**Background**

A prosthetics integrator fits powered legs to above-knee amputees, one wearer at a time, for gait laboratories and rehabilitation clinics. It needs a self-contained, battery-powered prosthetic leg with a driven knee and a driven ankle. The first wearer weighs 85 kg and needs a right leg. The next orders will be for other heights, so few pieces should change with the wearer.

**Goals**

- Peak torque: 75 Nm at the knee, 130 Nm at the ankle.
- Speed: 400°/s at both joints in swing.
- Range: knee straight to at least 105°; ankle at least 40° toe-down and 15° toe-up.
- 1.8 hours of walking per charge, at a mean draw of 66 W.
- Signals for the laboratory: both joint angles, both drive forces, the socket's bending moment, and heel and toe load separately.
- If power fails, 40 Nm must not bend the knee faster than 100°/s.
- A stop button within the wearer's reach that a knock can't press.

**Constraints**

- Structure: 1,130 N (a 115 kg wearer) on the toe or the heel, with a factor of two.
- Mass: 4.58 kg with the shoe.
- Knee axis 588 mm above the floor, to match the sound leg, in an EU 46 running shoe.
- The wearer's socket has a receiver for the standard male four-sided prosthetic pyramid. Its top may stand at most 80 mm above the knee axis.
- Width above the shoe: at most 125 mm.
- The clinic's charger and bench supply suit a 29.6 V lithium pack.
- Use is indoors: floors, ramps, stairs and treadmills.
- Volume: 5 legs a year. Parts and making should cost under €14,000 a leg.
- The maker is a small mechatronics firm. It has machining, sheet metal, welding, printing and electronics assembly, and suppliers for castings, mouldings, composites, springs, gears, heat treatment and coatings.

The designer's answer:

**What a step does to the leg**

1. **The toe sets the structural loads.** The load stands 131 mm ahead of the ankle on a foot turned out 9°, so its lever is 129 mm. 1,130 N makes 146 Nm at the ankle. The ankle lies 13 mm ahead of the knee, so the straight knee sees 1,130 × 0.142 = 160 Nm. The structure must carry both; the drives need only the 75 and 130 Nm of the 85 kg wearer.

**Turning a small motor into 75 Nm**

2. **Each joint is a crank driven by a ball screw.** A strain-wave reducer on the ankle axis is the alternative. One for 130 Nm is about 85 mm across and reaches 42 mm below the axis, but the foot's floor lies only 20 mm below it. A screw drive lies along the shank, where there is length to spare, and also costs less.

3. **A 2 mm lead and a 66 mm crank need no gearbox.** The ratio is 2π × 66 / 2 = 207. The motor is a 200 W brushless type, 30 × 64 mm, with 20.5 mNm/A. At the amplifier's 25 A it gives 0.51 Nm, and at 90% efficiency the screw gives 1,450 N.
   - A 50 mm crank would give 72 Nm, too little.
   - An 80 mm crank would need 16,800 rpm for 400°/s. The motor's no-load speed is 29.6 / 0.0205 = 1,444 rad/s, or 13,800 rpm, and the 66 mm crank already needs all of that at its longest arm.
   - A 5 mm lead would need about 49 A for 75 Nm.

4. **The knee crank stands 35° ahead of the downward line.** The arm is then longest near 50° of flexion, where rising and stairs need torque. It shrinks to 35 mm straight and 32 mm at 120°. The drive gives 95 Nm at best and at least 75 Nm from about 16° to 92°, but only 51 and 46 Nm at the ends.

5. **A spring helps the ankle.** The motor alone gives 95 Nm. A parallel spring of about 38 N/mm is picked up from 4° toe-down. At 10° toe-up it is squeezed 17 mm and adds 650 N × 65 mm = 42 Nm. It has six active coils of 5.2 mm valve spring wire, 37 mm outside. At 20° toe-up it is 52 mm long, 10 mm from solid.

**Keeping thrust out of the motor**

6. **The motor hangs inside a can that carries the force.** Thrust passes from the screw through two 8 × 22 × 7 angular-contact bearings into the housing, then the can, load cell, yoke and pivot. The toe load puts 146.2 / 0.066 = 2,215 N through the can and load cell; the ankle's spring takes about 200 N of it off the screw. The can's thinnest ring, 1 mm outside its thread, sees 2,215 / 110 = 20 MPa. Can, motor plate and housing are the same at both joints, which saves set-ups.

7. **Joints and pivots run in greased bronze bushes.** They turn back and forth and never spin. The most loaded drive pivot is the knee yoke's, when the straight knee rests on its stop: 160 / 0.056 = 2,860 N, and 2,860 / (2 × 8 × 5) = 36 MPa. The 16 mm joint axles are hollow, so a potentiometer and its lead fit inside.

8. **Stops act on the structure, not on the nut.** The straight knee's yoke lands on two polyurethane pads about 56 mm from the axis, with the nut still 3 mm from the bottom of the bearing cap's recess. Flats on the shank extension land on pads in the foot.

**A shank that is also the battery box**

9. **The pack lies inside the frame.** On the frame's inner side, a 28 mm pack with foam and a skin would make the leg about 129 mm wide. Inside, the width is 122 mm, from the electronics box to the battery cover, and 124 mm over the charge socket's cap. The pack is eight-cell, 29.6 V and 5 Ah. It is 70 mm deep and stands 22.5 mm out of the frame, under its cover.

10. **The frame is an open channel of 7075-T6, 38 × 52 mm with 2 mm walls.** With I ≈ 74,000 mm⁴, 164 Nm about its middle gives 42 MPa, plus 4 MPa of direct load. Ribs stiffen the open edge beside the ankle drive's lugs. The web also cools both amplifiers.

11. **A separate extension sets the height.** It is an I-beam, bolted and dowelled under the frame. Another wearer's height needs a new extension and ankle coupler; the frame and knee stay.

**Measuring without adding height**

12. **The moment sensor is a gauged 10 mm plate under the pyramid.** A bought pylon load cell about 35 mm tall would put the pyramid's top near 95 mm. With the plate it is 38 + 10 + 22 = 70 mm above the knee.

13. **The foot is two gauged cantilevers in a bought foam shell.** They separate heel from toe. Near its root the toe beam is 48 mm wide and 10.1 mm thick: 1,130 × 95 / 816 mm³ = 132 MPa. No lead or screw hole pierces its stretched face in the flexing length. Six lightening holes do: the first pair leaves 32 mm of width, and 1,130 × 48 / 486 mm³ = 112 MPa before any notch effect.

**Power, leads and a dead battery**

14. **The board lies flat on the frame's outer side.** The stop button sits in a well, 2 mm below its rim. It drops the logic supply and with it the main relay.

15. **A disabled knee motor is shorted through resistors.** This needs no supply. The knee is damped, not locked.

16. **Leads cross each joint in slack loops.** The sensor leads from the knee are clamped to the frame and enter the box through a split seal; the foot's climb the extension's channel.

**Making five a year**

- Frame, bracket, sensor plate, extension, foot fixture, beams, yokes and nut carrier: milled from 7075 billet. Castings would need patterns for five pieces a year. Pockets get corner radii that a cutter can reach.
- Cans, motor plates, housings, bearing cap, collar, cup, pull-down and coupler: turned from 7075 bar, with any windows milled afterwards.
- Pyramid and axles: 420 stainless, hardened. Pivot pins: 303. Bushes: phosphor bronze.
- Box, battery cover, guard and pads: printed in ABS; joint caps, sensor arms and gauge covers in resin. Moulds would not pay back.
- Foam pads, seal halves and lead keeper: laser cut.
- Spring: coiled and ground, then shot peened and preset by a specialist.
- Bought: motors, ball screws, bearings, load cells, potentiometers, amplifiers, battery, foot shell and shoe.

**Order of assembly**

1. Bond the gauges and press the bushes. Build the sensor, bracket and foot.
2. Build each drive from its screw upwards: bearings, coupling, housing, motor in its can, load cell, yoke.
3. Add the nut carrier at the knee; at the ankle, the coupler, pull-down, spring and cup.
4. Bolt the extension to the frame and join the links with the axles.
5. Pin in both drives and sweep the travel by hand.
6. Fit the tray, amplifiers and board. Solder the amplifier pins after their screws are tight.
7. Fit the battery, covers, foot shell and shoe.

For service, four screws free the battery cover, and eight free the electronics cover.

**Check against the brief**

- Knee 75 Nm: missed at the ends of travel; met from about 16° to 92°.
- Ankle 130 Nm: missed below about 8° toe-up, with about 110 Nm at neutral; met beyond it. Does the buyer need either peak outside these angles?
- 400°/s: missed at the longest arm, where it takes 13,800 rpm, the motor's no-load speed; to be tested elsewhere. Both motors need a 16 mNm/A winding, for 17,700 rpm, 32 A amplifiers and motor plugs to keep the torque, and ball screws cleared for 13,800 rpm. That is past the usual limit at 12 mm, so the speed stays missed unless a screw maker confirms it. The knee's shorting resistors must drop with the winding, to 0.22 × (16 / 20.5)² = 0.13 ohm a phase, or the dead knee bends faster.
- Range: met, 0 to 120°, 45° toe-down and 20° toe-up.
- 1.8 hours: met with a new pack. At 4 Ah, 118 Wh / 66 W would give it only if the whole capacity were used, with no reserve for an ageing pack. The 5 Ah pack gives 148 / 66 = 2.2 hours, for 150 g and a deeper cover. Aged to 80% it gives 1.8, less what the knee brake's coil draws; that draw is still to be measured, and sets how early a pack must be replaced.
- Signals: all seven are measured, but the model has no socket or radio that passes them to the laboratory; one must be added. Accuracy to be tested.
- Power failure: missed, except from about 33° to 70°. At 40 Nm the estimate is 90°/s at the longest arm, but over 300°/s where the arm is shortest. The knee screw needs a spring-applied brake that holds 40 Nm at the shortest arm, blocks bending only and can be released by hand. The straight knee leaves the nut only 3 mm, so the nut's pivot must move down the frame by the brake's length; whether the screw's tip then clears the shoe at full toe-up is to be checked.
- Stop button: missed for knocks; reach to be tested. It is sunk 2 mm in a 15 mm well, so a flat surface can't press it, but a narrow edge might. It must move up to the wearer's socket, under a rigid flap.
- 1,130 N with a factor of two: missed. Twice the load gives 92 MPa in the frame and 264 MPa in the toe beam, against a yield of about 500 MPa; the heel beam sees less, 1,130 × 36 / 737 mm³ = 55 MPa at single load. The notch effect of the toe beam's holes, and the sensor plate, bracket, extension and foot fixture, are still to be worked out. But 2,215 N reaches a load cell rated 2.2 kN, and about 2,000 N a ball screw rated 3 kN. On the heel, the load puts 1,130 × 0.068 / 0.035 = 2,200 N through the straight knee's cell and screw if the knee is locked for the test; the motor alone can't hold that. The pyramid's neck corners are also estimated below two. Cell and screw must be 5 kN types, as the arm shrinks to 62 mm at the toe-up stop (2 × 146.2 / 0.062 = 4,716 N), and the pyramid needs a stronger steel, proved at 320 Nm. Still to be checked are the new cell's and nut's lengths in the drive, and the screw bearings' static rating at twice the load.
- Mass 4.58 kg: missed, at an estimated 5.4 kg. The brake adds more; can the buyer accept that?
- Knee height 588 mm and EU 46 shoe: met.
- Pyramid: standard form, top at 70 mm; met.
- Width: met as drawn, 124 mm. A 4 Ah pack is 56 mm deep, so one of 5 Ah is about 56 × 5 / 4 = 70 mm. Box and cover measure 69 + 53 = 122 mm, and the charge socket's cap adds 2 mm. That leaves 1 mm, to be checked on the pack chosen.
- 29.6 V: met.
- Indoor use: not shown; floors, ramps, stairs and treadmills each need a walking trial, after the cyclic test.
- Cost: not costed; quotes for parts and making must be summed against the €14,000 before release. The shared drive parts, tool-free processes, gauged beams and bought shell serve it.

Two more weak spots remain. The spring lasts only if it is peened and preset, and nothing has been fatigue tested, including the screw bearings. A leg must pass the cyclic test of ISO 10328 before anyone walks on one.

**A knee that can still give way**

The model that follows has the 5 Ah pack and its deeper cover, but none of the other changes yet. Brake, stop button, motors, amplifiers, load cell, ball screw, pyramid, data link, the open strength sums, the cost quotes, the cyclic test and the walking trials hold up its release.

design.py (build123d, millimetres) builds the pieces and their assembly, and ends with product, the parts list, where each made piece names the folder of its shop programs. Its other words: bodies: what moves as one, the first standing still; joins: how the copies of a body hold; joints: a tree, each at 0 in the pose drawn; flexible: thin and springy; stops: copies that meet at the end of a range; loops: pins that close a linkage; couples: gears, screws, belts and cables; followers: pushed along until they touch; springs: their two ends; cables: drawn only; order: each copy with the way it comes from, and how far; show: about six seconds of the product at work; stands: false if it is held, hung or bolted down; mounted: what a wall, door or bench holds; in_place: wound, tied or threaded where it sits; carries: the load of its use; yearly: how many are made in a year; spec: the ratings, loads, sizes and flows of such a product; drives: what moves each axis; tools: tool points with their payload; unit: two parts of one bought reducer or screw. Part 1 of 4:

FILE: design.py
"""Powered knee and ankle prosthesis: two ball screw slider-cranks on a hollow battery frame, with an instrumented foot in a running shoe."""

import functools
import math
from bisect import bisect
from collections import namedtuple
from itertools import accumulate

from build123d import *


# kind: plain, tap, ream or flat; blind: True, or "flat" under a thread; head: (diameter, depth) of a counterbore, or (diameter, 0) of a countersink
Drilling = namedtuple("Drilling", "at along d depth kind blind head pitch", defaults=("plain", False, None, None))
COARSE = {2: 0.4, 2.5: 0.45, 3: 0.5, 4: 0.7, 5: 0.8, 6: 1}
FORWARD, BACK, INWARD, OUTWARD, UP, DOWN = (1, 0, 0), (-1, 0, 0), (0, 1, 0), (0, -1, 0), (0, 0, 1), (0, 0, -1)
SIDES = (-1, 1)
ABOVE, BELOW = (Align.CENTER, Align.CENTER, Align.MIN), (Align.CENTER, Align.CENTER, Align.MAX)


def swung(x, z, degrees):
    """A point of the side view, turned anticlockwise about the origin."""
    c, s = math.cos(math.radians(degrees)), math.sin(math.radians(degrees))
    return x * c - z * s, x * s + z * c


def slope(a, b):
    """The face that runs from a to b in the side view: x along it, z out of it."""
    return Plane((a[0], 0, a[1]), x_dir=(b[0] - a[0], 0, b[1] - a[1]), z_dir=(a[1] - b[1], 0, b[0] - a[0]))


# ---- Axes. Side-view points are (x, z) from the knee, or from the ankle on the foot.
KNEE_HEIGHT = 588
ANKLE_X, ANKLE_Z = 13, -484
ANKLE_HEIGHT = KNEE_HEIGHT + ANKLE_Z
KNEE_RANGE, KNEE_BENT = 120, 24
TOE_DOWN, TOE_UP, TOE_OUT = 45, 20, 9
CRANK, CRANK_ANGLE = 66, 35
KNEE_CRANK = swung(0, -CRANK, CRANK_ANGLE)
NUT_PIVOT, ANKLE_TOP = (47, -249), (-50, -111)
HEEL_PIVOT = (ANKLE_X - CRANK, ANKLE_Z)

# ---- Pivots and joints
EDGE, FLOAT, RUN, TIGHT = 0.5, 0.1, 0.05, 0.04  # lead-in chamfer, end float, running play, press fit
JOURNAL_PLAY = 0.08  # a bush closes by 0.03 as it is pressed in
LUG, LUG_R, CHEEK, HUB_R = 9, 10, 7, 18
PIN_D, PIN_THREAD, PIN_LENGTH, PIN_HEAD_D, PIN_HEAD, PIN_KEY, PIN_SOCKET = 8, 10, 15, 14, 3.5, 5, 3.5
FINE, RELIEF = 1, 2  # pitch of all fine threads, width of their reliefs
PIVOT_SEAT, PIVOT_BUSH, PIVOT_FLANGE_D, PIVOT_FLANGE = 10, 5, 13, 1
AXLE_D, AXLE_BORE, AXLE_END = 16, 13, 2.6
AXLE_PLAY, JOINT_BORE = 0.01, 16.06  # ground to h6 in an H7 seat; the greased bushes close to 16.03
LOCK_D, LOCK, DOG_D, DOG = 4, 8, 2.5, 2  # ISO 4028 set screw; its dog enters the axle's wall and clocks it
YOKE_DEEP, YOKE_HIGH, CARRIER_DEEP, CARRIER_HIGH = 18, 16, 24, 14
JOINT_SEAT, JOINT_FLANGE_D, JOINT_FLANGE = 18, 22, 1.4
CLIP_GROOVE, CLIP_SLOT, CLIP_T, CLIP_LUG, CLIP_BAND, CLIP_GAP = 15.2, 1.1, 1, 3.7, 2.2, 3.3  # DIN 471 16 x 1
POT_D, POT_LENGTH, POT_SHAFT, POT_SHAFT_LENGTH, POT_FLAT = 12.9, 10, 3, 4, 1
CAP_HEIGHT, CAP_ROOM_D, CAP_ROOM = 8.5, 24.4, 3.2
ARM, ARM_T, ARM_HUB_D, ARM_SLOT, ARM_NIP, ARM_LIFT = 11, 1.6, 7, 4, 0.15, 1.4  # the potentiometer's arm floats in a slot of the cap
CAP_SCREWS = [swung(14.6, 0, a) for a in (90, 210, 330)]
BUMPER_D, BUMPER, BUMPER_POCKET = 6, 0.5, 3.5  # at full flexion a bumper stands 0.5 out of its pocket; beyond that metal meets metal
STOP_WIDE, STOP_T, KNEE_STOP_LONG, ANKLE_STOP_LONG = 8, 4, 13, 24  # the pads that stop the straight knee and the ankle
LEAD_HOLE, AXLE_SLEEVE = 5, 9

# ---- Frame
REAR, FRONT, FRAME_HALF, FRAME_END, WALL = -22, 16, 26, -300, 2
FRAME_MID = (REAR + FRONT) / 2
GAP_HALF, EAR_Y, FORK_ROOT, CORNER = FRAME_HALF - LUG, FRAME_HALF - LUG / 2, -58, 6.5
BAY_TOP, BAY_END = -60.5, -270  # battery bay
SUMP, SUMP_WALL, SPLICE_FLOOR = (-16, 13, -275), 5, 8  # rear, front and top of the pocket under the bay
CUP_SCOOP_WIDE, CUP_SCOOP_DEEP, CUP_SCOOP_TOP = 26, 4.5, -270  # room for the spring cup at full toe-down
RIB_X, OUTER_RIB, INNER_RIB, RIB_SPANS = -35, 1.5, 4.5, [(-274, -126), (-96, -46)]  # carry the ankle drive's lugs along the open bay
WEB_WINDOW_Z, WEB_WINDOW = -252, 26
LUG_HOLES = [(27.5, -246, 18, SIDES), (-32, -112, 14, (1,))]
DUMPS, DUMP, DUMP_HOLE = [(-26, -121.5), (-26, -104.5)], (21, 16, 5), 5.3  # the brake resistors, TO-247, on the ankle drive's outer lug
BOARD_Z, AMPLIFIER_X, AMPLIFIERS, SPREADER_SCREWS = -185, -2, (29, -29), (14, -14)  # each amplifier is screwed to the web from inside the bay
AMPLIFIER_SCREWS = [(AMPLIFIER_X, BOARD_Z + middle + z) for middle in AMPLIFIERS for z in SPREADER_SCREWS]
EAR_WINDOW, EAR_WINDOW_SIZE = (5, -33), (24, 9)
DECK_UNDER, DECK_TOP, DECK_HALF, BRACKET_HALF = 31, 38, 22, 39
EAR_R, DECK_STOP_Z = 16, 33
STRAIGHT_LEAN = math.degrees(math.atan2(NUT_PIVOT[0] - KNEE_CRANK[0], KNEE_CRANK[1] - NUT_PIVOT[1]))
KNEE_LAND = [(KNEE_CRANK[0] + x, KNEE_CRANK[1] + z, 1) for x, z in (swung(-YOKE_DEEP / 2 - STOP_T, s * (KNEE_STOP_LONG / 2 + 1), STRAIGHT_LEAN) for s in SIDES)]  # behind the straight knee's yoke
FRAME_OUTLINE = [(REAR, FRAME_END, 1), (FRONT, FRAME_END, 1), (FRONT, -276, 9), (*NUT_PIVOT, LUG_R, "hub"), (FRONT, -220, 9), (FRONT, -69, 8.5), *KNEE_LAND, (FRONT, -40, 8.5), (0, 0, EAR_R, "hub"),
                 (*swung(-DECK_HALF - BUMPER, 23, KNEE_RANGE), 3.5), (*swung(-DECK_HALF - BUMPER, DECK_TOP, KNEE_RANGE), 2), (*swung(-DECK_HALF - 3, 50, KNEE_RANGE), 4), (RIB_X, -97, 16), (*ANKLE_TOP, LUG_R, "hub"),
                 (RIB_X, -127, 16), (RIB_X + 3, -205, 30), (REAR, -262, 30)]
SHIN_SCREWS, SHIN_DOWELS, DOWEL_D, DOWEL = [(a * 5, b * 20) for a in SIDES for b in SIDES], [(0, s * 10) for s in SIDES], 4, 12
TAB_SCREWS = [(FRAME_MID + s * 10, -282) for s in SIDES]
TRAY_SCREWS = [(-37, -102), (21, -258), (FRAME_MID - 13.5, -272.5)]
LID_SCREWS = [(FRAME_MID + s * 13.5, z) for z in (-56, -272.5) for s in SIDES]
CLAMP_Z, CLAMP_SCREWS = -52, (-14, 11.5)
BATTERY_PORT, PORT_D, GROMMET_BORE, GROMMET_D, GROMMET_LIP = (FRAME_MID, -70), 15, 12, 18, 1.5  # the battery's plug passes this port
FRAME_HOLES = [
    Drilling((0, FRAME_HALF, 0), OUTWARD, AXLE_D, 2 * FRAME_HALF, "ream"),
    *[Drilling((x, s * FRAME_HALF, z), (0, -s, 0), PIN_THREAD, LUG, "tap", pitch=FINE) for x, z in (NUT_PIVOT, ANKLE_TOP) for s in SIDES],
    *[Drilling((x, -FRAME_HALF, z), INWARD, 3, SUMP_WALL, "tap") for x, z in TAB_SCREWS],
    *[Drilling((x, -FRAME_HALF, z), INWARD, 3, LUG, "tap", z < BAY_END) for x, z in TRAY_SCREWS],
    *[Drilling((x, FRAME_HALF, z), OUTWARD, 3, 8.5, "tap", "flat") for x, z in LID_SCREWS],
    *[Drilling((x, -FRAME_HALF, CLAMP_Z), INWARD, 2.5, LUG + 1, "tap") for x in CLAMP_SCREWS],
    *[Drilling((x, s * FRAME_HALF, z), (0, -s, 0), d, LUG) for x, z, d, sides in LUG_HOLES for s in sides],
    *[Drilling((x, -FRAME_HALF, z), INWARD, 3, LUG, "tap") for x, z in DUMPS],
    *[Drilling((x, WALL - FRAME_HALF, z), OUTWARD, 2.9, WALL, head=(5.6, 0)) for x, z in AMPLIFIER_SCREWS],
    Drilling((BATTERY_PORT[0], -FRAME_HALF, BATTERY_PORT[1]), INWARD, PORT_D, WALL),
    *[Drilling((FRONT, s * EAR_Y, 0), BACK, LOCK_D, FRONT - 7, "tap") for s in SIDES]]
FLEXION_STOP, FLEXION_WAY = swung(-DECK_HALF - BUMPER, DECK_STOP_Z, KNEE_RANGE), swung(-1, 0, KNEE_RANGE)
FRAME_JIG_HOLES = [*[Drilling((FLEXION_STOP[0], s * EAR_Y, FLEXION_STOP[1]), (FLEXION_WAY[0], 0, FLEXION_WAY[1]), BUMPER_D, BUMPER_POCKET, blind=True) for s in SIDES],
                   *[Drilling((x, y, FRAME_END), UP, 5, SPLICE_FLOOR + 3.5, "tap", True) for x, y in SHIN_SCREWS],
                   *[Drilling((x, y, FRAME_END), UP, DOWEL_D, SPLICE_FLOOR, "ream") for x, y in SHIN_DOWELS]]

# ---- Shank extension
SHIN_HALF, SHIN_PLATE, SHIN_FLARE, SHIN_KINK, SHIN_NECK, NECK_REAR, NECK_FRONT = 19, 6, -324, -314, -466, 1, 25
SHIN_FLANGE, SHIN_WEB, CHANNEL_END, CHANNEL_R = 3, 2, -452, 3.5
BOSS_HALF, BOSS_R, BOSS_HORN, ANKLE_STOP_X = 13.5, 16, 31, 25
WAIST = ANKLE_Z + 40
SHIN_HOLES = [Drilling((ANKLE_X, BOSS_HALF, ANKLE_Z), OUTWARD, AXLE_D, 2 * BOSS_HALF, "ream"),
              *[Drilling((ANKLE_X + x, BOSS_HALF, ANKLE_Z + z), OUTWARD, 11, 2 * BOSS_HALF) for x, z in ((-17, 5), (17.5, -1.5))]]  # lightening
SHIN_LOCK_ANGLE, SHIN_LOCK_Y = 45, 6
SHIN_LOCK_WAY = Vector(FORWARD).rotate(Axis.Y, -SHIN_LOCK_ANGLE)
SHIN_LEAD_WAY = Drilling((ANKLE_X, -7, ANKLE_Z - BOSS_R), UP, LEAD_HOLE, CHANNEL_END + 2 - ANKLE_Z + BOSS_R)
SHIN_JIG_HOLES = [*[Drilling(tuple(Vector(ANKLE_X, SHIN_LOCK_Y, ANKLE_Z) + SHIN_LOCK_WAY * r), tuple(-SHIN_LOCK_WAY), *size) for r, size in ((22, (4.5, 6, "plain", True)), (BOSS_R, (LOCK_D, BOSS_R - 7, "tap")))],
                  *[Drilling((x, y, FRAME_END), DOWN, 5.5, SHIN_PLATE) for x, y in SHIN_SCREWS], *[Drilling((x, y, FRAME_END), DOWN, DOWEL_D, SHIN_PLATE, "ream") for x, y in SHIN_DOWELS], SHIN_LEAD_WAY]

# ---- Knee bracket, guard and moment sensor
CHEEK_IN = FRAME_HALF + FLOAT + JOINT_FLANGE
CHEEK_OUT, CRANK_OUT, CRANK_TIP = CHEEK_IN + CHEEK, CHEEK_IN + LUG, -45
BROW = (KNEE_CRANK[0] + 11.5, -41)
KNEE_FACE = slope((DECK_HALF, DECK_TOP), BROW)
BRACKET_OUTLINE = [(DECK_HALF, DECK_TOP, 0), (-DECK_HALF, DECK_TOP, 0), (-DECK_HALF, 23, 3), (-HUB_R, 15, 9), (0, 0, HUB_R, "hub"), (8, -22, 14), (*KNEE_CRANK, 11, "hub"), (*BROW, 6)]
PANEL_OUTLINE = [(-40, 24.5, 0), (-40, -42, 0), (45, -42, 5.5), (21.5, 24.5, 5.5)]
GUARD_T, GUARD_HALF, GUARD_ROOM, GUARD_NOTCH, GUARD_NOTCH_HALF = 3, 42.5, 40.3, 68, 26.5
GUARD_SCREWS = [(along, s * 31) for along in (18, 60) for s in SIDES]
KEEPER_SCREWS, KEEPER_WIDE, KEEPER_T = [(24, 1), (30, -38)], 7, 3
SENSOR_PLATE, DECK_RELIEF, DECK_BLEND, DOME_D = 10, 1.5, 1, 42
SENSOR_SCREWS = [(a * 17, b * 33.25) for a in SIDES for b in SIDES]  # class 12.9, tightened to 8 Nm
SENSOR_GAUGES = [(a * 18, b * 13) for a in SIDES for b in SIDES]  # under the plate, where it bends most
DOME, DOME_R, PYRAMID, PYRAMID_TOP, PYRAMID_FLANK, PYRAMID_ROOT, POST_D = 11, 26, 11, 16.5, 14, 4, 22  # standard male prosthetic pyramid
DOME_RIM = DOME - math.sqrt(DOME_R ** 2 - POST_D ** 2 / 4) + math.sqrt(DOME_R ** 2 - DOME_D ** 2 / 4)  # the dome is a sphere about a point of the axis
STEM_D, STEM_PLAY, STEM = 8, 0.08, 3  # the spigot that centres it
PYRAMID_SCREWS = [(a * 8, b * 6) for a in SIDES for b in SIDES]  # M6, class 12.9, tightened to 15 Nm as on four-hole adapters; the heads lie in the deck's window
PYRAMID_HOLES = [Drilling((x, y, 0), UP, 6, 7.5, "tap", "flat") for x, y in PYRAMID_SCREWS]
DECK_WINDOW = (33, 52)
P_CLIP_AT, P_CLIP_WIDE, P_CLIP_T, P_CLIP_REACH, P_CLIP_BORE, DRIVER_HOLE = (4, 21.3), 6, 0.8, 6, 1.9, 5  # grips the moment lead inside the outer cheek; the driver passes the inner cheek
BRACKET_HOLES = [
    Drilling((0, CHEEK_OUT, 0), OUTWARD, JOINT_SEAT, 2 * CHEEK_OUT, "ream"),
    *[Drilling((KNEE_CRANK[0], s * CRANK_OUT, KNEE_CRANK[1]), (0, -s, 0), PIN_THREAD, LUG, "tap", pitch=FINE) for s in SIDES],
    *[Drilling((x, s * CHEEK_OUT, z), (0, -s, 0), d, CHEEK) for x, z, d in ((15, 18.5, 9), (18, 3, 7), (25, -20, 17)) for s in SIDES],
    *[Drilling((x, -CHEEK_OUT, z), INWARD, 2, CHEEK, "tap") for x, z in CAP_SCREWS + KEEPER_SCREWS],
    Drilling((P_CLIP_AT[0], -CHEEK_OUT, P_CLIP_AT[1]), INWARD, 3, CHEEK, "tap"), Drilling((P_CLIP_AT[0], CHEEK_OUT, P_CLIP_AT[1]), OUTWARD, DRIVER_HOLE, CHEEK)]
BRACKET_JIG_HOLES = [
    *[Drilling((x, y, DECK_TOP), DOWN, 5, 9.2, "tap", True) for x, y in SENSOR_SCREWS],
    *[Drilling(tuple(KNEE_FACE.from_local_coords(p)), tuple(-KNEE_FACE.z_dir), 3, 6, "tap", True) for p in GUARD_SCREWS]]
SENSOR_HOLES = [Drilling((0, 0, SENSOR_PLATE), DOWN, STEM_D, SENSOR_PLATE, "ream", head=(STEM_D + 3 * EDGE, 0)),
                *[Drilling((x, y, SENSOR_PLATE), DOWN, d, SENSOR_PLATE) for d, places in ((6.6, PYRAMID_SCREWS), (5.5, SENSOR_SCREWS)) for x, y in places]]
KEEPER_HOLES = [Drilling((x, z, KEEPER_T), DOWN, 2.4, KEEPER_T, head=(4.5, 0)) for x, z in KEEPER_SCREWS]

# ---- Drive unit, the same at knee and ankle. Stations (AT_) are measured down from its top pivot.
KNEE_YOKE_HALF, YOKE_HALF = CHEEK_IN - FLOAT - PIVOT_FLANGE, GAP_HALF - FLOAT - PIVOT_FLANGE
CELL_D, CELL, CELL_STUD = 25.4, 12, 6
TUBE_D, CAN_END, CAN_THREAD = 36, 8, 34
MOTOR_D, MOTOR, MOTOR_SHAFT_D, MOTOR_SHAFT, MOTOR_PILOT = 30, 64, 5, 20, 10
MAGNET_D, MAGNET_TOP, MAGNET_END = 14, -13, -56
MOTOR_SCREWS = [swung(9.5, 0, a) for a in (90, 210, 330)]
PLATE, SPIGOT, CHAMBER_D, CHAMBER, THROAT_D = 3, 1.5, 30, 35, 18.5
COUPLING_D, COUPLING = 18, 24
BEARING_BORE, BEARING_D, BEARING, INNER_RING_D = 8, 22, 7, 12.5  # 708 angular contact pair
SCREW_D, LEAD, SCREW_END_D = 12, 2, 6
NUT_D, NUT, NOSE_D, NOSE = 19, 20, 16, 10
AT_CELL, AT_MOTOR, AT_COUPLING, AT_SCREW_END, AT_BEARINGS, AT_KNEE_TIP, AT_ANKLE_TIP = 14, 42, 119, 133, 149, 330, 278
AT_CAN, AT_PLATE = AT_CELL + CELL, AT_MOTOR + MOTOR
AT_HOUSING, AT_CAP = AT_PLATE + PLATE, AT_BEARINGS + 2 * BEARING
HOUSING, HOUSING_NECK, BEARING_CAP = AT_CAP - AT_HOUSING - 0.3, 10, 6  # the outer rings stand 0.3 proud, so that the cap clamps them
CAN = AT_HOUSING + HOUSING_NECK - 0.3 - AT_CAN  # stops short of the housing's shoulder, so that it clamps the motor plate
WINDOW, CAN_WINDOW, HOUSING_WINDOW = 11, (28, 70), (12, 33)
AT_LEAD_PORT, AT_TIE, LEAD_PORT_D, LEAD_PORT_BORE = 38, 56, 7, 5  # the port lies clear of the motor's back
RETAINER_SCREWS = [swung(14.5, 0, a) for a in (45, 135, 225, 315)]  # class 12.9, tightened to 1 Nm
PAD_R, PAD_SKIN, PAD_SCREW_Y, PAD_SEAT = 28, 3, 6.5, 19
PLATE_HOLES = [Drilling((x, y, -PLATE - SPIGOT), UP, 3.4, PLATE + SPIGOT, head=(6.7, 0)) for x, y in MOTOR_SCREWS]
HOUSING_HOLES = [Drilling((x, y, -HOUSING), UP, 3, 7.5, "tap", True) for x, y in RETAINER_SCREWS]
HOUSING_HOLES += [Drilling((*swung(x, y, 45), -HOUSING), UP, 4.5, HOUSING - CHAMBER - 2, blind=True) for x, y in RETAINER_SCREWS]  # lightening
BEARING_CAP_HOLES = [Drilling((x, y, -BEARING_CAP), UP, 3.4, BEARING_CAP) for x, y in RETAINER_SCREWS]
CAN_HOLES = [Drilling((0, -TUBE_D / 2, AT_CAN - AT_LEAD_PORT), INWARD, LEAD_PORT_D, 5)]

# ---- Parallel ankle spring and coupler
# Its ends are ground. Shot peening, second stress relief and presetting are done outside, before the coat
SPRING_D, SPRING_WIRE, SPRING_FREE, SPRING_COILS, SPRING_PRELOAD = 37, 5.2, 80, 6, 1
SHIM_BORE, SHIM = 26, 0.5  # DIN 988 26 x 37: a hard seat under each end
PICK_UP = 4.5  # the coupler meets the pull-down at 4 degrees toe-down
SPRING_FITTED = SPRING_FREE - SPRING_PRELOAD - PICK_UP
COLLAR, CUP_THREAD, CUP_GRIP, CUP_D, CUP_BORE, CUP_FLOOR, CUP_WINDOW, CUP_WINDOWS = 8, 39, 9, 42, 38, 2.5, (17, 83), 6
PULL_FLANGE, PULL_D, PULL_BORE, PULL_DEEP, PULL_LIP = 2.5, 25.8, 23.6, 68, 16.5
ROD_D, ROD_HEAD_D, ROD_HEAD, ROD_BORE, ROD_TAIL, ROD_FLAT_HALF, ROD_FLAT, ROD_SLOT = 21, 23.4, 6, 118, 9, 8, 33, 7
ROD_SLOTS = [(17, 39), (54, 72), (86, 106)]
AT_PULL = AT_CAP + COLLAR + PICK_UP
AT_CUP, AT_SPRING_SEAT = AT_CAP + COLLAR - CUP_GRIP, AT_PULL + PULL_FLANGE + SHIM + SPRING_FITTED
CUP = AT_SPRING_SEAT + SHIM + CUP_FLOOR - AT_CUP
AT_ROD = AT_PULL + PULL_DEEP - ROD_HEAD
ROD_EYE = math.dist(ANKLE_TOP, HEEL_PIVOT) - AT_ROD
ROD = ROD_EYE + ROD_TAIL
COLLAR_SINK = 3.5
COLLAR_HOLES = [Drilling((x, y, -COLLAR), UP, 3.4, COLLAR, head=(6, COLLAR_SINK)) for x, y in RETAINER_SCREWS]
ROD_HOLES = [Drilling((0, ROD_FLAT_HALF, -ROD_EYE), OUTWARD, PIVOT_SEAT, 2 * ROD_FLAT_HALF, "ream")]

# ---- Foot
FORK_IN = BOSS_HALF + FLOAT + JOINT_FLANGE
FORK_OUT = FORK_IN + CHEEK
CLEVIS_IN = ROD_FLAT_HALF + PIVOT_FLANGE + FLOAT
CLEVIS_OUT = CLEVIS_IN + LUG
CLEVIS_FRONT, FORK_REAR, FORK_BLEND = -44, -35, 3  # the crank's lugs keep their thickness until they stand on the floor, and blend into it
FIXTURE_FLOOR, FIXTURE_BASE, FIXTURE_REAR, FIXTURE_FRONT = -BOSS_R - STOP_T, -27, -42, 30
FIXTURE_OUTLINE = [(FIXTURE_REAR, FIXTURE_BASE, 0), (FIXTURE_FRONT, FIXTURE_BASE, 0), (FIXTURE_FRONT, -17, 2), (20, -14, 9), (0, 0, HUB_R, "hub"), (-CRANK, 0, LUG_R, "hub"), (-50, -12, 9)]
ARM_RECESS = [(-90, -24, 0), (-20, -24, 8.5), (-20, 30, 0), (-90, 30, 0)]
HEEL_END, TOE_END, ROOT_HALF, BEAM_HALF, BEAM_ROOT, BEAM_SINK = -85, 135, 28, 24, 10, 5
HEEL_PAD, TOE_PAD, BEAM_UNDER = -54, -65, FIXTURE_BASE - BEAM_ROOT
TOE_TOP, TOE_UNDER = [(32, FIXTURE_BASE), (TOE_END, -56)], [(108, -58), (30, BEAM_UNDER)]
HEEL_TOP, HEEL_UNDER = [(HEEL_END, -41), (-44, FIXTURE_BASE)], [(-42, BEAM_UNDER), (-75, -43)]
TOE_OUTLINE = [(-8, FIXTURE_BASE, 0), (-8, BEAM_UNDER, 2), (*TOE_UNDER[1], 11), (*TOE_UNDER[0], 11), (115, TOE_PAD, 2), (TOE_END, TOE_PAD, 2), (*TOE_TOP[1], 1), (*TOE_TOP[0], 10)]
HEEL_OUTLINE = [(-9, BEAM_UNDER, 2), (-9, FIXTURE_BASE, 0), (*HEEL_TOP[1], 10), (*HEEL_TOP[0], 1), (HEEL_END, HEEL_PAD, 1.5), (-79, HEEL_PAD, 1.5), (*HEEL_UNDER[1], 11), (*HEEL_UNDER[0], 11)]
TOE_PLAN = [(-8, ROOT_HALF, 6), (28, ROOT_HALF, 6), (36, BEAM_HALF, 9), (TOE_END, BEAM_HALF, 15)]
HEEL_PLAN = [(HEEL_END, BEAM_HALF, 10), (-46, BEAM_HALF, 9), (-38, ROOT_HALF, 6), (-9, ROOT_HALF, 6)]
TOE_BOLTS, HEEL_BOLTS = [(x, s * 7.5) for x in (-1, 12) for s in SIDES], [(x, s * 6.5) for x in (-34, -16) for s in SIDES]
HOOD_LONG, HOOD_WIDE, HOOD_HIGH, HOOD_SCREWS, HOOD_SEAT = 34, 44, 8, [(12.5, -6), (12.5, 6)], 4.2
SHIELD_LONG, SHIELD_WIDE, SHIELD_HIGH = 24, 40, 3
BRIDGE_LEAD, BRIDGE_WAY = 0.8, 1.6  # the lower gauges' lead is potted round the beam's edge, so that no hole pierces the flexure
GAUGE = (6, 3, 0.4)
HOOD_SEATS = [slope(*TOE_TOP).location * Pos(21, 0), slope(*HEEL_TOP).location * Pos(23, 0) * Rot(0, 0, 180)]
SHIELD_SEATS = [slope(*TOE_UNDER).location * Pos(60, 0), slope(*HEEL_UNDER).location * Pos(14, 0)]
# The toe's holes are blind, in its compressed face, and end near the neutral plane; the heel's lie over its pad
HOOD_HOLES = [[Drilling(tuple((seat * Pos(p)).position), tuple(-Plane(seat).z_dir), 2.5, deep, "tap", blind) for p in HOOD_SCREWS] for seat, deep, blind in zip(HOOD_SEATS, (4.5, BEAM_ROOT), (True, False))]
ROOT_HOLES = [[Drilling((x, s * 20, BEAM_UNDER), UP, 12, BEAM_ROOT) for x in places for s in SIDES] for places in ((0, 13.5), (-30.5, -17))]  # lightening
TOE_HOLES = [*ROOT_HOLES[0], *[Drilling((x, y, BEAM_UNDER), UP, 5.5, BEAM_ROOT, head=(10, BEAM_SINK)) for x, y in TOE_BOLTS], *[Drilling((x, s * 13, TOE_PAD), UP, d, deep, "flat") for x, d, deep in ((83, 8, 25.5), (96, 10, 22), (109, 10, 18.5)) for s in SIDES]]
HEEL_HOLES = ROOT_HOLES[1] + [Drilling((x, y, BEAM_UNDER), UP, 5.5, BEAM_ROOT, head=(10, BEAM_SINK)) for x, y in HEEL_BOLTS]
FIXTURE_HOLES = [
    Drilling((0, FORK_OUT, 0), OUTWARD, JOINT_SEAT, 2 * FORK_OUT, "ream"),
    *[Drilling((-CRANK, s * CLEVIS_OUT, 0), (0, -s, 0), PIN_THREAD, LUG, "tap", pitch=FINE) for s in SIDES],
    *[Drilling((x, s * FORK_OUT, z), (0, -s, 0), 2, CHEEK, "tap") for x, z in CAP_SCREWS for s in SIDES],
    *[Drilling((-30, s * CLEVIS_OUT, -3), (0, -s, 0), 18, LUG) for s in SIDES],  # lightening
    *[Drilling((*swung(x, y, -TOE_OUT), FIXTURE_BASE), UP, 5, FIXTURE_FLOOR + FORK_BLEND / 2 - FIXTURE_BASE, "tap") for x, y in TOE_BOLTS + HEEL_BOLTS]]

# ---- Foot shell and shoe, EU size 46, from the ground under the ankle. Rows: x, y0, y1, z0, z1, fullness, widest line.
LAST = [(-101, -39, 39, 10, 150, (3, 5), 45), (-52, -41, 41, 10, 150, (3, 5), 45), (0, -45, 45, 8, 145, (3, 5), 42), (33, -48, 46, 3, 120, (2.8, 5), 36), (60, -52, 47, 0, 100, (2.4, 5), 32),
        (120, -58, 50, -2, 66, (2.4, 5), 26), (158, -54, 47, 0, 55, (2.6, 5), 27), (202, -46, 38, 6, 50, (2.6, 5), 34)]
COUNTER = [(-107, -45, 41, 10, 150, (3, 5), 45), (-54, -45, 42, 10, 150, (3, 5), 45), *LAST[2:]]  # the upper's outside, padded round the heel
LAST_ENDS = dict(start=(37, "z"), end=(34, "dome"))
SOLE_PLAN = [(-113, -2), (-103, -36), (-66, -51), (5, -50), (65, -57), (122, -62), (168, -55), (196, -33), (206, -4), (196, 25), (168, 46), (122, 54), (60, 51), (0, 48), (-66, 46), (-102, 31)]
SOLE_FLARE = [(-1, 0.99), (13, 1.02), (40, 0.96)]  # height, and the share of the plan's width there
FOOTBED = [(-125, 37, 0), (-40, 36, 200), (40, 26, 200), (140, 16, 200), (225, 32, 0)]
TREAD_TOP = [(-125, 15, 0), (-30, 18, 60), (15, 11.5, 40), (70, 11, 80), (150, 2, 120), (225, 25, 0)]
TREAD = [(-125, 12, 0), (-82, 0, 60), (-14, 0, 20), (6, 8.5, 20), (28, 8.5, 20), (52, 0, 40), (162, 0, 110), (225, 18, 0)]
TOPLINE = [(-125, 97, 0), (-88, 97, 20), (-48, 73, 36), (8, 106, 30), (225, 112, 0)]
SHELL_RIM = [(-125, 93, 0), (-20, 101, 0), (225, 101, 0)]
UPPER_T, OVERLAY, SHELL_IN = 3.5, 1.2, 4
HEEL_PLATE, HEEL_PLATE_T = [(-94, 26, 24), (-64, 26, 5)], 4  # moulded into the shell under the heel beam's blade
COLLAR_SEAM = [(-125, 89, 0), (-91, 89, 14), (-48, 64, 42), (8, 97, 0), (8, 95, 0), (-48, 62, 44), (-91.5, 87.3, 12), (-125, 87.3, 0)]
TOE_BUMPER, FLEX_GROOVES, FLEX_GROOVE = (192, -26, 215, 18), (-52, 100, 130, 160), (4, 5)
MESH_PANELS = [[(-78, 75, 3), (-70, 58, 6), (-12, 41, 2), (-46, 64, 20)], [(-26, 70, 3), (4, 38, 3), (22, 36, 3), (2, 87, 3)], [(20, 84, 3), (36, 33, 3), (58, 30, 3), (36, 80, 3)], [(52, 71, 2), (72, 28, 3), (92, 26, 2)],
               [(118, 23, 1), (172, 27, 1), (168, 33, 2), (134, 33, 12)], COLLAR_SEAM]
VAMP_PANELS = [[(124, s * 9 - 4, 4), (182, s * 7 - 4, 4), (160, s * 38 - 4, 24), (108, s * 46 - 4, 5)] for s in SIDES]
EYELETS, EYELET_D, LACE_D = [(46, 21), (62, 20), (78, 19), (94, 18), (110, 17)], 5, 4
THROAT = [(40, -15, 1), (120, -13, 8), (120, 5, 8), (40, 11, 1)]  # between the eyestays
MIDSOLE_GROOVE = [(-125, 26, 0), (-40, 27, 150), (36, 17.5, 0), (36, 20, 0), (-40, 30, 150), (-125, 29, 0)]
TONGUE = [(0, -24, 20, -3, 3, 2.5, 0), (38, -28, 26, -4, 5, 2.5, 0), (72, -30, 26, -4, 5, 2.5, 0)]
TONGUE_ROOT, TONGUE_TIP, TONGUE_PANEL = (68, 88), (27, 145), (28, -22, 65, 18, 13)

# ---- Electronics and battery
BOX_X, BOX_HALF, BOX_FACE_HALF, BOX_TOP, BOX_END, BOX_SHOULDER, BOX_FACE, SKIN = -14, 55, 38, -92, -260, -44, -69, 1.8
TRAY_T = 1.6
TRAY_FACE = -FRAME_HALF - TRAY_T
SKIRT_REAR, SKIRT_FRONT, SKIRT_END, SKIRT_FACE, TAB_FACE, DUCT = -63, 26, -278, -44, -35, 13
VENT_ROWS, VENT, VENT_LONG = (-120, -148, -176, -204), 2, 52
INLET_REAR, INLET_FRONT, INLET_Y, INLET_TOP = -16, 4, -35, -83
INLET_LEADS = {"moment": (-12, 2), "knee angle": (-8.5, 2), "battery plus": (-4, 3), "battery minus": (0, 3)}  # x and diameter of each lead in the inlet's split seal
SEAL_T, SEAL_NIP = 5, 1  # EPDM, 30 Shore A; each half is drawn free, and the other squeezes it by a tenth
BOARD_WIDE, BOARD_LONG, BOARD_T, BOARD_Y, BOARD_NOTCH = 90, 130, 1.6, -45, 6
BOARD_SCREWS = [(a * 40.5, b * 60.5) for a in SIDES for b in SIDES]
POST_TOP, BOX_SEAT, BOSS_D, WELL_D = -34, -38, 8, 6.4
FLANK_SCREWS = [(BOX_X + s * 49, z) for z in (-103, BOARD_Z) for s in SIDES]
BOX_SCREWS = [*FLANK_SCREWS, (-54, -268), (18, -268)]
AMPLIFIER, SPREADER = (63.5, 50.8, 12), (28, 40)
THERMAL_PAD = 0.25
AMPLIFIER_HOLES = [Drilling((0, y, BOARD_Y + FRAME_HALF + THERMAL_PAD), UP, 2.5, 5, "tap") for y in SPREADER_SCREWS]
PIN_ROW = 9  # from an amplifier's middle to its power and its signal pins
KNEE_TIE, ANKLE_TIE = TRAY_TIES = (21, -116), (-50, -168)  # where the drives' leads are tied to the tray
TRAY_PORTS = [(KNEE_TIE[0], -103, 9, 13), (ANKLE_TIE[0], -149, 16, 24)]  # x, z, width and height
CORE_D, SIGNAL_D, BUNDLE, TIE_WIDE, TIE_T, TIE_HEAD = 1.8, 2, (6, 3.6), 2.5, 1, (5, 3.6, 4.7)
DUMP_PADS, DUMP_PITCH, DUMP_WIRE_HOLE = (-34.5, 52.5), 4.8, 1.6  # where its leads are soldered into the board
# Connector pairs, mated. Neighbours differ in their poles, and the stop switch, which carries the pack's voltage, has a family of its own
Connector = namedtuple("Connector", "family poles size grams upright", defaults=(False,))
CONNECTORS = {"Battery": Connector("XT30", 2, (10, 20, 5.2), 2), "Motor": Connector("MR30", 3, (12, 20, 5.2), 3), "Stop": Connector("JST PH", 2, (6, 4.5, 8), 0.3, True),
              "Hall": Connector("JST GH", 5, (9.5, 4.2, 7.3), 0.3, True),
              **{kind: Connector("JST GH", poles, (3.25 + 1.25 * poles, 6, 4.2), 0.3) for poles, kind in enumerate(("Angle", "Force", "Signal", "Bridge", "Toe"), 3)}}
# Sockets, all on the board's outer face: x, y, the way that it faces (+1 up, 0 to the rear, -1 down) and its connector
SOCKETS = {"battery": (-1, 54, 1, "Battery"), "knee motor": (20, 54, 1, "Motor"), "ankle motor": (-31, -45.5, 0, "Motor"), "moment": (-26, 59, 1, "Bridge"), "knee angle": (-15, 59, 1, "Angle"),
           "knee halls": (10.5, 14.5, 1, "Hall"), "knee force": (34, 48, 1, "Force"), "ankle halls": (-37, -27, 0, "Signal"), "ankle force": (-37, -14, 0, "Force"),
           "heel": (-1.2, -59, -1, "Bridge"), "ankle angle": (9, -59, -1, "Angle"), "toe": (19.8, -59, -1, "Toe"), "stop": (-36, 44, 1, "Stop")}
POWER_PITCH, POWER_HOLE, PLUG_PINS = 6, 1.9, 8  # the amplifiers' power pins; from a power plug's middle back to its pins
POWER_PINS = [*[(AMPLIFIER_X - BOX_X + k * POWER_PITCH, y + math.copysign(PIN_ROW, y)) for y in AMPLIFIERS for k in range(-2, 3)],
              *[tuple(Vector(x, y) + Vector(swung(across, -PLUG_PINS, 90 - 90 * leaves)))[:2]
                for name, (x, y, leaves, _) in list(SOCKETS.items())[:3] for across in ((-2.5, 2.5) if name == "battery" else (-3.5, 0, 3.5))]]  # XT30 and MR30 pitches
SWITCH_AT, SWITCH_D, SWITCH_WELL_D, SWITCH_SEAT = (-44, -40), 7, 15, BOX_TOP - 6  # stops the drives and switches the leg off; sunk, so that a knock can't press it
BATTERY, BATTERY_EDGE, SLEEVE = (28, 70, 190), 8, 0.3  # two stacks of four 7 mm pouches; the bay leaves them 5.4 to swell into its foam
LID_TOP, LID_FACE = -48, 53
FOAM_T, FOAM_GAP, EDGE_FOAM, FACE_FOAM, END_FOAM = 3, 2.2, (26, 170), (44, 170), (12, 44)  # open-cell pads, drawn free, on the pack's edges, faces and end
CHARGE_D, CHARGE, CHARGE_PLUG, PROTECTION, PROTECTION_Y = 8, 12, (7, 26, 4), (16, 24, 15), 7
PACK_Y, PACK_END = WALL - FRAME_HALF + FOAM_GAP + SLEEVE + BATTERY[1] / 2, BAY_END + FOAM_GAP + SLEEVE
CHARGE_DIODE, CHARGE_FUSE, CHARGE_GUARD_Z = (5.6, 9.5, 8.5), (3.2, 7, -3), -73.5  # diameter, length and place across the pack, each in its sleeve
LEAD_CLIPS, LEAD_CLIP = [(9.5, -426), (3.5, -356)], (16, 8, 4)
CLAMP_SIZE, CLAMP_WAY = (33, 9, 5), (12, 1.6)  # squeezes the 2 mm leads


# ---- Sculpted bodies

def loft_section(x, y0, y1, z0, z1, n, mid, slope, side):
    """The outline across X at x: y0 to y1 wide at height mid, z0 to z1 high. n: 2 an ellipse, 3 full, 6 nearly square; (above, below) if they differ. Both halves lean in from mid by slope, the draft."""
    y, half, edges = (y0 + y1) / 2, (y1 - y0) / 2, []
    for high, power in zip((z1 - mid, z0 - mid), n if isinstance(n, tuple) else (n, n)):
        if abs(high) < 1e-6:
            edges.append(Edge.make_line((x, y1, mid), (x, y0, mid)))
            continue
        lean = min(slope * abs(high), 0.6 * half)
        turns = [k * math.pi / 400 for k in range(401)]
        rise = [abs(math.sin(t)) ** (2 / power) if 0 < k < 400 else 0 for k, t in enumerate(turns)]
        fine = [Vector(x, y + (half - lean * r) * math.copysign(abs(math.cos(t)) ** (2 / power), math.cos(t)), mid + high * r) for t, r in zip(turns, rise)]
        run = [0, *accumulate((b - a).length for a, b in zip(fine, fine[1:]))]
        spots = [(bisect(run, s := run[-1] * k / 12) - 1, s) for k in range(1, 12)]
        points = [fine[0], *(fine[i] + (fine[i + 1] - fine[i]) * ((s - run[i]) / (run[i + 1] - run[i])) for i, s in spots), fine[-1]]
        ways = [Vector(0, -lean, way * high).normalized() * (run[-1] / 12) for way in (1, -1)]
        edges.append(Edge.make_spline(points, ways, parameters=list(range(13)), scale=False))
    return Wire([edges[side < 0], Edge.make_line((x, y0, mid), (x, y1, mid))] if side else edges)


def rounded(s, depth, how):
    """Rows that close the end s over depth: a "dome", a barrel about "y" or "z" (which narrows at its tip, for draft), or "flat" with an edge of that radius."""
    x, y0, y1, z0, z1, n, mid = s
    y, out = (y0 + y1) / 2, []
    for f in (0.12, 0.2, 0.3, 0.4, 0.5, 0.6, 0.7, 0.8, 0.87, 0.93, 0.97, 0.99, 1):
        fy, fz = {"dome": (f, f), "y": (1, f), "z": (f, 1 - (1 - f) ** 4 * 1.3), "flat": (1, 1)}[how]
        edge = abs(depth) * (1 - f) * (how == "flat")
        out.append((x + depth * (1 - math.sqrt(1 - f * f)), y + (y0 - y) * fy + edge, y + (y1 - y) * fy - edge, mid + (z0 - mid) * fz + edge, mid + (z1 - mid) * fz - edge, n, mid))
    return out


def even(rows):
    """Rows at even steps, on curves that pass through the given ones and never overshoot them: a loft through uneven sections bulges."""
    flat = [(*r[:5], *(r[5] if isinstance(r[5], tuple) else (r[5], r[5])), r[6]) for r in rows]
    steps = [math.hypot(b[0] - a[0], max(abs(v - u) for u, v in zip(a[1:5], b[1:5]))) for a, b in zip(flat, flat[1:])]
    rates = [[(v - u) / h for u, v in zip(a, b)] for a, b, h in zip(flat, flat[1:], steps)]
    slopes = [rates[0], *([2 * p * q / (p + q) if p * q > 0 else 0 for p, q in zip(a, b)] for a, b in zip(rates, rates[1:])), rates[-1]]
    out, count = [], min(max(round(sum(steps) / 15), 20), 40)
    for i in range(count):
        s, k = i * sum(steps) / (count - 1), 0
        while k < len(steps) - 1 and s > steps[k]:
            s, k = s - steps[k], k + 1
        t, h = s / steps[k], steps[k]
        r = [(1 + 2 * t) * (1 - t) ** 2 * a + t * (1 - t) ** 2 * h * p + t * t * (3 - 2 * t) * b + t * t * (t - 1) * h * q for a, b, p, q in zip(flat[k], flat[k + 1], slopes[k], slopes[k + 1])]
        out.append((*r[:5], (r[5], r[6]), r[7]))
    return out


def laid(rows, wall, start, end, past):
    rows = [(*r[:5], r[5] if len(r) > 5 else 2.5, r[6] if len(r) > 6 else (r[3] + r[4]) / 2) for r in rows]
    if wall:
        slope = lambda k, i: (rows[min(k + 1, len(rows) - 1)][i] - rows[max(k - 1, 0)][i]) / (rows[min(k + 1, len(rows) - 1)][0] - rows[max(k - 1, 0)][0])
        rows = [(r[0], *(r[i] + wall * math.hypot(1, slope(k, i)) * (1 if i % 2 else -1) for i in range(1, 5)), *r[5:]) for k, r in enumerate(rows)]
    for way, how in ((1, start), (-1, end)):
        first, rest = (rows[0], rows[1:]) if way > 0 else (rows[-1], rows[-2::-1])
        first = (first[0] + way * (wall if how else -past * bool(wall)), *first[1:])
        rows = ((rounded(first, way * max(how[0] - wall, 1), how[1]) if how else [first]) + rest)[::way]
    return even(rows)


def body(rows, wall=0.0, start=None, end=None, side=0, past=1.0, draft=1.5, at=Plane.XY):
    """A smooth solid along X through rows (x, y0, y1, z0, z1, n, mid); n and mid may be left off; mid = z0 (a flat bottom) is for solid bodies with square or dome ends only.
    start, end: (depth, "dome", "y", "z" or "flat") closes that end inside the first or last x, round or with an edge radius, and the next row lies further in than depth; None cuts it square and leaves it open.
    With wall: the room inside, which runs past an open end. side: 1 or -1 gives only what lies above or below mid; a room then reaches 1 past it, so that a half shell is the one less the other. at: where X, Y and Z lie."""
    rows = [(*r[:6], r[6] - side * bool(wall)) for r in laid(rows, wall, start, end, past)]
    near = [(rows[max(k - 1, 0)], rows[min(k + 1, len(rows) - 1)]) for k in range(len(rows))]
    steep = [min(math.hypot(1, max(abs(b[1] - a[1]), abs(b[2] - a[2])) / (b[0] - a[0])), 4) for a, b in near]
    return Solid.make_loft([at * loft_section(*r, math.tan(math.radians(draft)) * s, side) for r, s in zip(rows, steep)])


# ---- Sketches and features that many pieces share

def side(y):
    """The side view's plane at y; it extrudes outward (-y)."""
    return Plane.XZ.offset(-y)


def tangent(a, b):
    """The straight that leaves the disc a and meets the disc b, each (centre, radius), going anticlockwise."""
    run = b[0] - a[0]
    way = run.normalized().rotate(Axis.Z, -math.degrees(math.asin((b[1] - a[1]) / run.length)))
    right = Vector(way.Y, -way.X)
    return a[0] + right * a[1], b[0] + right * b[1], way


def outline(corners):
    """A face from corners (x, y, radius); (x, y, radius, "hub") is a disc that an anticlockwise outline wraps."""
    discs = [(Vector(c[0], c[1]), c[2] if len(c) > 3 else 0) for c in corners]
    runs = [tangent(a, b) for a, b in zip(discs, discs[1:] + discs[:1])]
    turns = []
    for corner, (_, arrive, way_in), (leave, _, way_out) in zip(corners, runs[-1:] + runs[:-1], runs):
        back = 0 if len(corner) > 3 else corner[2] * math.tan(math.radians(way_in.get_angle(way_out)) / 2)
        turns.append((arrive - way_in * back, way_in, leave + way_out * back))
    edges = []
    for (start, way, end), following in zip(turns, turns[1:] + turns[:1]):
        if (end - start).length > 1e-6:
            edges.append(Edge.make_tangent_arc(start, way, end))
        edges.append(Edge.make_line(end, following[0]))
    face = Face(Wire(edges))
    return face if face.normal_at().Z > 0 else -face


def both_halves(half):
    return [(x, -y, r) for x, y, r in half] + half[::-1]


def oblong(x0, y0, x1, y1, r=0):
    return outline([(x0, y0, r), (x1, y0, r), (x1, y1, r), (x0, y1, r)])


def half_section(outside, inside=()):
    """The section of a turned piece from its (diameter, z) steps, both listed from the top down."""
    inside = inside or [(0, outside[0][1]), (0, outside[-1][1])]
    return Face(Wire.make_polygon([(d / 2, 0, z) for d, z in [*outside, *inside[::-1]]]))


def shaft(d, top, end, edge=EDGE):
    """Steps of a plain diameter with a chamfer at each end; a negative edge gives a bore's."""
    return [(d - 2 * edge, top), (d, top - abs(edge)), (d, end + abs(edge)), (d - 2 * edge, end)]


def window(span, wide):
    """A slot along a tube, between two depths below its top."""
    with BuildSketch(Plane.XZ, mode=Mode.PRIVATE) as slot:
        with Locations((0, -sum(span) / 2)):
            SlotOverall(span[1] - span[0], wide, rotation=90)
    return slot.sketch


def pitch_of(hole):
    return hole.pitch or COARSE[hole.d]


def run_out(hole):
    """How far the drill goes past the thread."""
    return pitch_of(hole) * {"flat": 1.5, True: 3, False: 3.6}[hole.blind]


def drill_point(d):
    return d / 2 / math.tan(math.radians(59))


def drill(holes):
    """Cuts holes in the piece being built. Threads are plain, at their major diameter."""
    cutters = []
    for hole in holes:
        steps = [(hole.d, 0), (hole.d, -hole.depth)]
        if hole.head:
            d, deep = hole.head
            steps[:1] = [(d, 0), (d, -deep), (hole.d, -deep)] if deep else [(d, 0), (hole.d, (hole.d - d) / 2)]
        axis = [(0, 0), (0, -hole.depth)]
        if hole.blind and hole.kind == "tap":
            core, floor = hole.d - pitch_of(hole), -hole.depth - run_out(hole)
            steps += [(core, -hole.depth), (core, floor)]
            axis[1] = (0, floor if hole.blind == "flat" else floor - drill_point(core))
        elif hole.blind and hole.kind == "plain":
            axis[1] = (0, -hole.depth - drill_point(hole.d))
        cutters.append(Plane(hole.at, z_dir=-Vector(hole.along)) * Solid.revolve(half_section(steps, axis), 360, Axis.Z))
    add(cutters, mode=Mode.SUBTRACT)


# ---- Structure

def make_frame():
    with BuildPart() as frame:
        extrude(side(0) * outline(FRAME_OUTLINE), FRAME_HALF, both=True)
        extrude(Plane.YZ * oblong(-GAP_HALF, FORK_ROOT, GAP_HALF, 2 * EAR_R, CORNER), CRANK, both=True, mode=Mode.SUBTRACT)  # knee fork
        for x0, x1 in ((FRONT, CRANK), (-CRANK, REAR)):  # between the drive lugs
            extrude(side(0) * oblong(x0, FRAME_END, x1, 0), GAP_HALF, both=True, mode=Mode.SUBTRACT)
        extrude(side(FRAME_HALF) * oblong(REAR + WALL, BAY_END, FRONT - WALL, BAY_TOP, CORNER), 2 * FRAME_HALF - WALL, mode=Mode.SUBTRACT)
        extrude(side(FRAME_HALF) * oblong(SUMP[0], FRAME_END + SPLICE_FLOOR, *SUMP[1:], CORNER), 2 * FRAME_HALF - SUMP_WALL, mode=Mode.SUBTRACT)
        extrude(Plane.YZ.offset(REAR) * oblong(-CUP_SCOOP_WIDE / 2, FRAME_END - 2 * CORNER, CUP_SCOOP_WIDE / 2, CUP_SCOOP_TOP, CORNER), CUP_SCOOP_DEEP, mode=Mode.SUBTRACT)
        for end, top in RIB_SPANS:
            extrude(Plane.YZ.offset(REAR) * oblong(OUTER_RIB - FRAME_HALF, end, FRAME_HALF - INNER_RIB, top, 8.5), -CRANK, mode=Mode.SUBTRACT)
        with BuildSketch(side(0)):
            with Locations(EAR_WINDOW):
                SlotOverall(*EAR_WINDOW_SIZE, rotation=90)
            with Locations((FRAME_MID, WEB_WINDOW_Z)):
                RectangleRounded(WEB_WINDOW, WEB_WINDOW, CORNER)
        extrude(amount=FRAME_HALF, both=True, mode=Mode.SUBTRACT)
        drill(FRAME_HOLES + FRAME_JIG_HOLES)
    return frame.part


def on_boss(x, degrees, r):
    dx, dz = swung(x, -BOSS_R, degrees)
    return ANKLE_X + dx, ANKLE_Z + dz, r


def make_shank_extension():
    """An I-beam that flares to a plate under the frame; the two flats under its boss meet the ankle's stop pads."""
    profile = [(FRONT, FRAME_END, 1), (-FRONT, FRAME_END, 1), (-FRONT, SHIN_KINK, 20), (NECK_REAR, SHIN_NECK, 9), on_boss(-BOSS_HORN, -TOE_DOWN, 1),
               (ANKLE_X, ANKLE_Z, BOSS_R, "hub"), on_boss(BOSS_HORN, TOE_UP, 1), (NECK_FRONT, SHIN_NECK, 9), (FRONT, SHIN_KINK, 20)]
    inside, under, share = FRONT - SHIN_FLANGE, FRAME_END - SHIN_PLATE, (CHANNEL_END - SHIN_KINK) / (SHIN_NECK - SHIN_KINK)
    channel = [(inside, under, CHANNEL_R), (-inside, under, CHANNEL_R), (-inside, SHIN_KINK, 20), (share * (NECK_REAR + FRONT) - inside, CHANNEL_END, 8),
               (share * (NECK_FRONT - FRONT) + inside, CHANNEL_END, 8), (inside, SHIN_KINK, 20)]
    flank = [(BOSS_HALF, ANKLE_Z - 30, 0), (BOSS_HALF, WAIST - 6, 30), (SHIN_HALF, WAIST + 14, 30), (SHIN_HALF, SHIN_FLARE, 20), (FRAME_HALF, under, 4), (FRAME_HALF, FRAME_END, 0)]
    with BuildPart() as shin:
        extrude(side(0) * outline(profile), FRAME_HALF, both=True)
        extrude(Plane.YZ * outline(flank + [(-y, z, r) for y, z, r in flank[::-1]]), CRANK, both=True, mode=Mode.INTERSECT)  # narrows to enter the foot's fork
        for s in SIDES:
            extrude(side(s * SHIN_WEB / 2) * outline(channel), -s * FRAME_HALF, mode=Mode.SUBTRACT)
        drill(SHIN_HOLES + SHIN_JIG_HOLES)
    return shin.part

def make_knee_bracket():
    with BuildPart() as bracket:
        extrude(side(0) * outline(BRACKET_OUTLINE), BRACKET_HALF, both=True)
        extrude(side(0) * oblong(-CRANK, -CRANK, CRANK, DECK_UNDER), CHEEK_IN, both=True, mode=Mode.SUBTRACT)
        for s in SIDES:
            extrude(side(s * CHEEK_OUT) * outline(PANEL_OUTLINE), -s * LUG, mode=Mode.SUBTRACT)
            extrude(side(s * CRANK_OUT) * oblong(0, -2 * CRANK, CRANK, CRANK_TIP), -s * LUG, mode=Mode.SUBTRACT)
        with BuildSketch(Plane.XY.offset(DECK_UNDER)):
            RectangleRounded(*DECK_WINDOW, CORNER)
        extrude(amount=DECK_TOP - DECK_UNDER, mode=Mode.SUBTRACT)
        extrude(Plane.YZ * oblong(-CHEEK_IN, DECK_TOP - DECK_RELIEF, CHEEK_IN, 2 * DECK_TOP, DECK_BLEND), CRANK, both=True, mode=Mode.SUBTRACT)  # the sensor bears on the cheeks alone
        drill(BRACKET_HOLES + BRACKET_JIG_HOLES)
    return bracket.part


def make_sensor_body():
    """A plate that spans from cheek to cheek. The socket's moment bends its front edge one way and its rear edge the other; weight bends both alike, and cancels in the bridge."""
    with BuildPart() as sensor:
        extrude(oblong(-DECK_HALF, -BRACKET_HALF, DECK_HALF, BRACKET_HALF, 3), SENSOR_PLATE)
        drill(SENSOR_HOLES)
    return sensor.part


STEM_STEPS = [(DOME_D, DOME_RIM), (DOME_D, 0), (STEM_D + 2 * EDGE, 0), (STEM_D - STEM_PLAY, -EDGE), (STEM_D - STEM_PLAY, EDGE - STEM), (STEM_D - 1, -STEM)]


def make_pyramid():
    top, neck = DOME + PYRAMID, PYRAMID_TOP / 2 - PYRAMID * math.tan(math.radians(PYRAMID_FLANK))
    flank = [(DOME_D / 2, 0, 0), (DOME_D / 2, DOME, 0), (neck, DOME, PYRAMID_ROOT), (PYRAMID_TOP / 2, top, 0)]
    section = outline(flank + [(-x, z, r) for x, z, r in flank[::-1]])
    with BuildPart() as pyramid:
        extrude(Plane.XZ * section, POST_D, both=True)
        extrude(Plane.YZ * section, POST_D, both=True, mode=Mode.INTERSECT)
        Cylinder(POST_D / 2, DOME + PYRAMID, align=ABOVE, mode=Mode.INTERSECT)
        with BuildSketch(Plane.XZ):
            with BuildLine():
                Polyline(*[(d / 2, z) for d, z in STEM_STEPS], (0, -STEM), (0, DOME), (POST_D / 2, DOME))
                RadiusArc((POST_D / 2, DOME), (DOME_D / 2, DOME_RIM), DOME_R)
            make_face()
        revolve(axis=Axis.Z)
        drill(PYRAMID_HOLES)
    return pyramid.part


def make_foot_fixture():
    gap = [(-90, CLEVIS_IN, 0), (CLEVIS_FRONT, CLEVIS_IN, 3), (FORK_REAR, FORK_IN, 8.5)]
    with BuildPart() as fixture:
        extrude(side(0) * outline(FIXTURE_OUTLINE), FORK_OUT, both=True)
        with BuildPart(mode=Mode.SUBTRACT) as fork:
            extrude(Plane.XY.offset(FIXTURE_FLOOR) * outline(both_halves(gap + [(CRANK, FORK_IN, 0)])), CRANK)
            fillet([e for e in fork.edges().group_by(Axis.Z)[0] if abs(e.center().Y) > 1], FORK_BLEND)
        for s in SIDES:
            extrude(side(s * CLEVIS_OUT) * outline(ARM_RECESS), -s * LUG, mode=Mode.SUBTRACT)
        drill(FIXTURE_HOLES)
    return fixture.part


def beam(profile, plan, holes):
    with BuildPart() as cantilever:
        extrude(side(0) * outline(profile), ROOT_HALF, both=True)
        extrude(outline(both_halves(plan)), TOE_PAD - 1, mode=Mode.INTERSECT)
        drill(holes)
    return cantilever.part


def make_toe_beam():
    return beam(TOE_OUTLINE, TOE_PLAN, TOE_HOLES + HOOD_HOLES[0])


def make_heel_beam():
    return beam(HEEL_OUTLINE, HEEL_PLAN, HEEL_HOLES + HOOD_HOLES[1])


def make_lead_keeper():
    """Bars the outer cheek's large window, behind which the knee's leads hang slack."""
    with BuildPart() as keeper:
        with BuildSketch():
            SlotCenterPoint((Vector(KEEPER_SCREWS[0]) + Vector(KEEPER_SCREWS[1])) / 2, KEEPER_SCREWS[0], KEEPER_WIDE)
        extrude(amount=KEEPER_T)
        drill(KEEPER_HOLES)
    return keeper.part


# ---- Joints and pivots

def turned(outside, inside=(), holes=()):
    with BuildPart() as piece:
        revolve(half_section(outside, inside), Axis.Z)
        if holes:
            drill(holes)
    return piece.part


def bush_steps(bore, seat, length, flange_d, flange):
    outside = [(flange_d, flange), (flange_d, 0), (seat + TIGHT, 0), (seat + TIGHT, 0.8 - length), (seat - 0.5, -length)]
    return outside, shaft(bore, flange, -length, -0.3)


JOINT_BUSH_STEPS = bush_steps(JOINT_BORE, JOINT_SEAT, CHEEK, JOINT_FLANGE_D, JOINT_FLANGE)
PIVOT_BUSH_STEPS = bush_steps(PIN_D, PIVOT_SEAT, PIVOT_BUSH, PIVOT_FLANGE_D, PIVOT_FLANGE)


def make_joint_bush():
    return turned(*JOINT_BUSH_STEPS)


def make_pivot_bush():
    return turned(*PIVOT_BUSH_STEPS)


def axle_steps(cheek, d=AXLE_D - AXLE_PLAY):
    end, groove = cheek + AXLE_END, cheek + CLIP_SLOT
    half = [(CLIP_GROOVE, end), (d, end - (d - CLIP_GROOVE) / 2), (d, groove), (CLIP_GROOVE, groove), (CLIP_GROOVE, cheek), (d, cheek)]
    return half + [(d, -z) for d, z in half[::-1]], shaft(AXLE_BORE, end, -end, -0.3)


def dog_hole(degrees, z):
    x, y = swung(1, 0, degrees)
    return Drilling((x * AXLE_D / 2, y * AXLE_D / 2, z), (-x, -y, 0), DOG_D, 3)


KNEE_AXLE_HOLES = [Drilling((0, -AXLE_D / 2, 4), INWARD, LEAD_HOLE, 4), *[dog_hole(0, s * EAR_Y) for s in SIDES]]
ANKLE_AXLE_HOLES = [Drilling((0, AXLE_D / 2, -SHIN_LEAD_WAY.at[1]), OUTWARD, LEAD_HOLE, 4), dog_hole(SHIN_LOCK_ANGLE, -SHIN_LOCK_Y)]


def make_knee_axle():
    return turned(*axle_steps(CHEEK_OUT), KNEE_AXLE_HOLES)


def make_ankle_axle():
    return turned(*axle_steps(FORK_OUT), ANKLE_AXLE_HOLES)


PIN_STEPS = [(PIN_HEAD_D - 2, PIN_HEAD), (PIN_HEAD_D, PIN_HEAD - 1), (PIN_HEAD_D, 0), (PIN_THREAD - 1.4, 0), (PIN_THREAD - 1.4, -RELIEF), (PIN_THREAD, -RELIEF), (PIN_THREAD, 1.2 - LUG),
             (PIN_D - JOURNAL_PLAY, 0.2 - LUG), (PIN_D - JOURNAL_PLAY, EDGE - PIN_LENGTH), (PIN_D - 1, -PIN_LENGTH)]
PIN_PILOT = PIN_SOCKET + 5
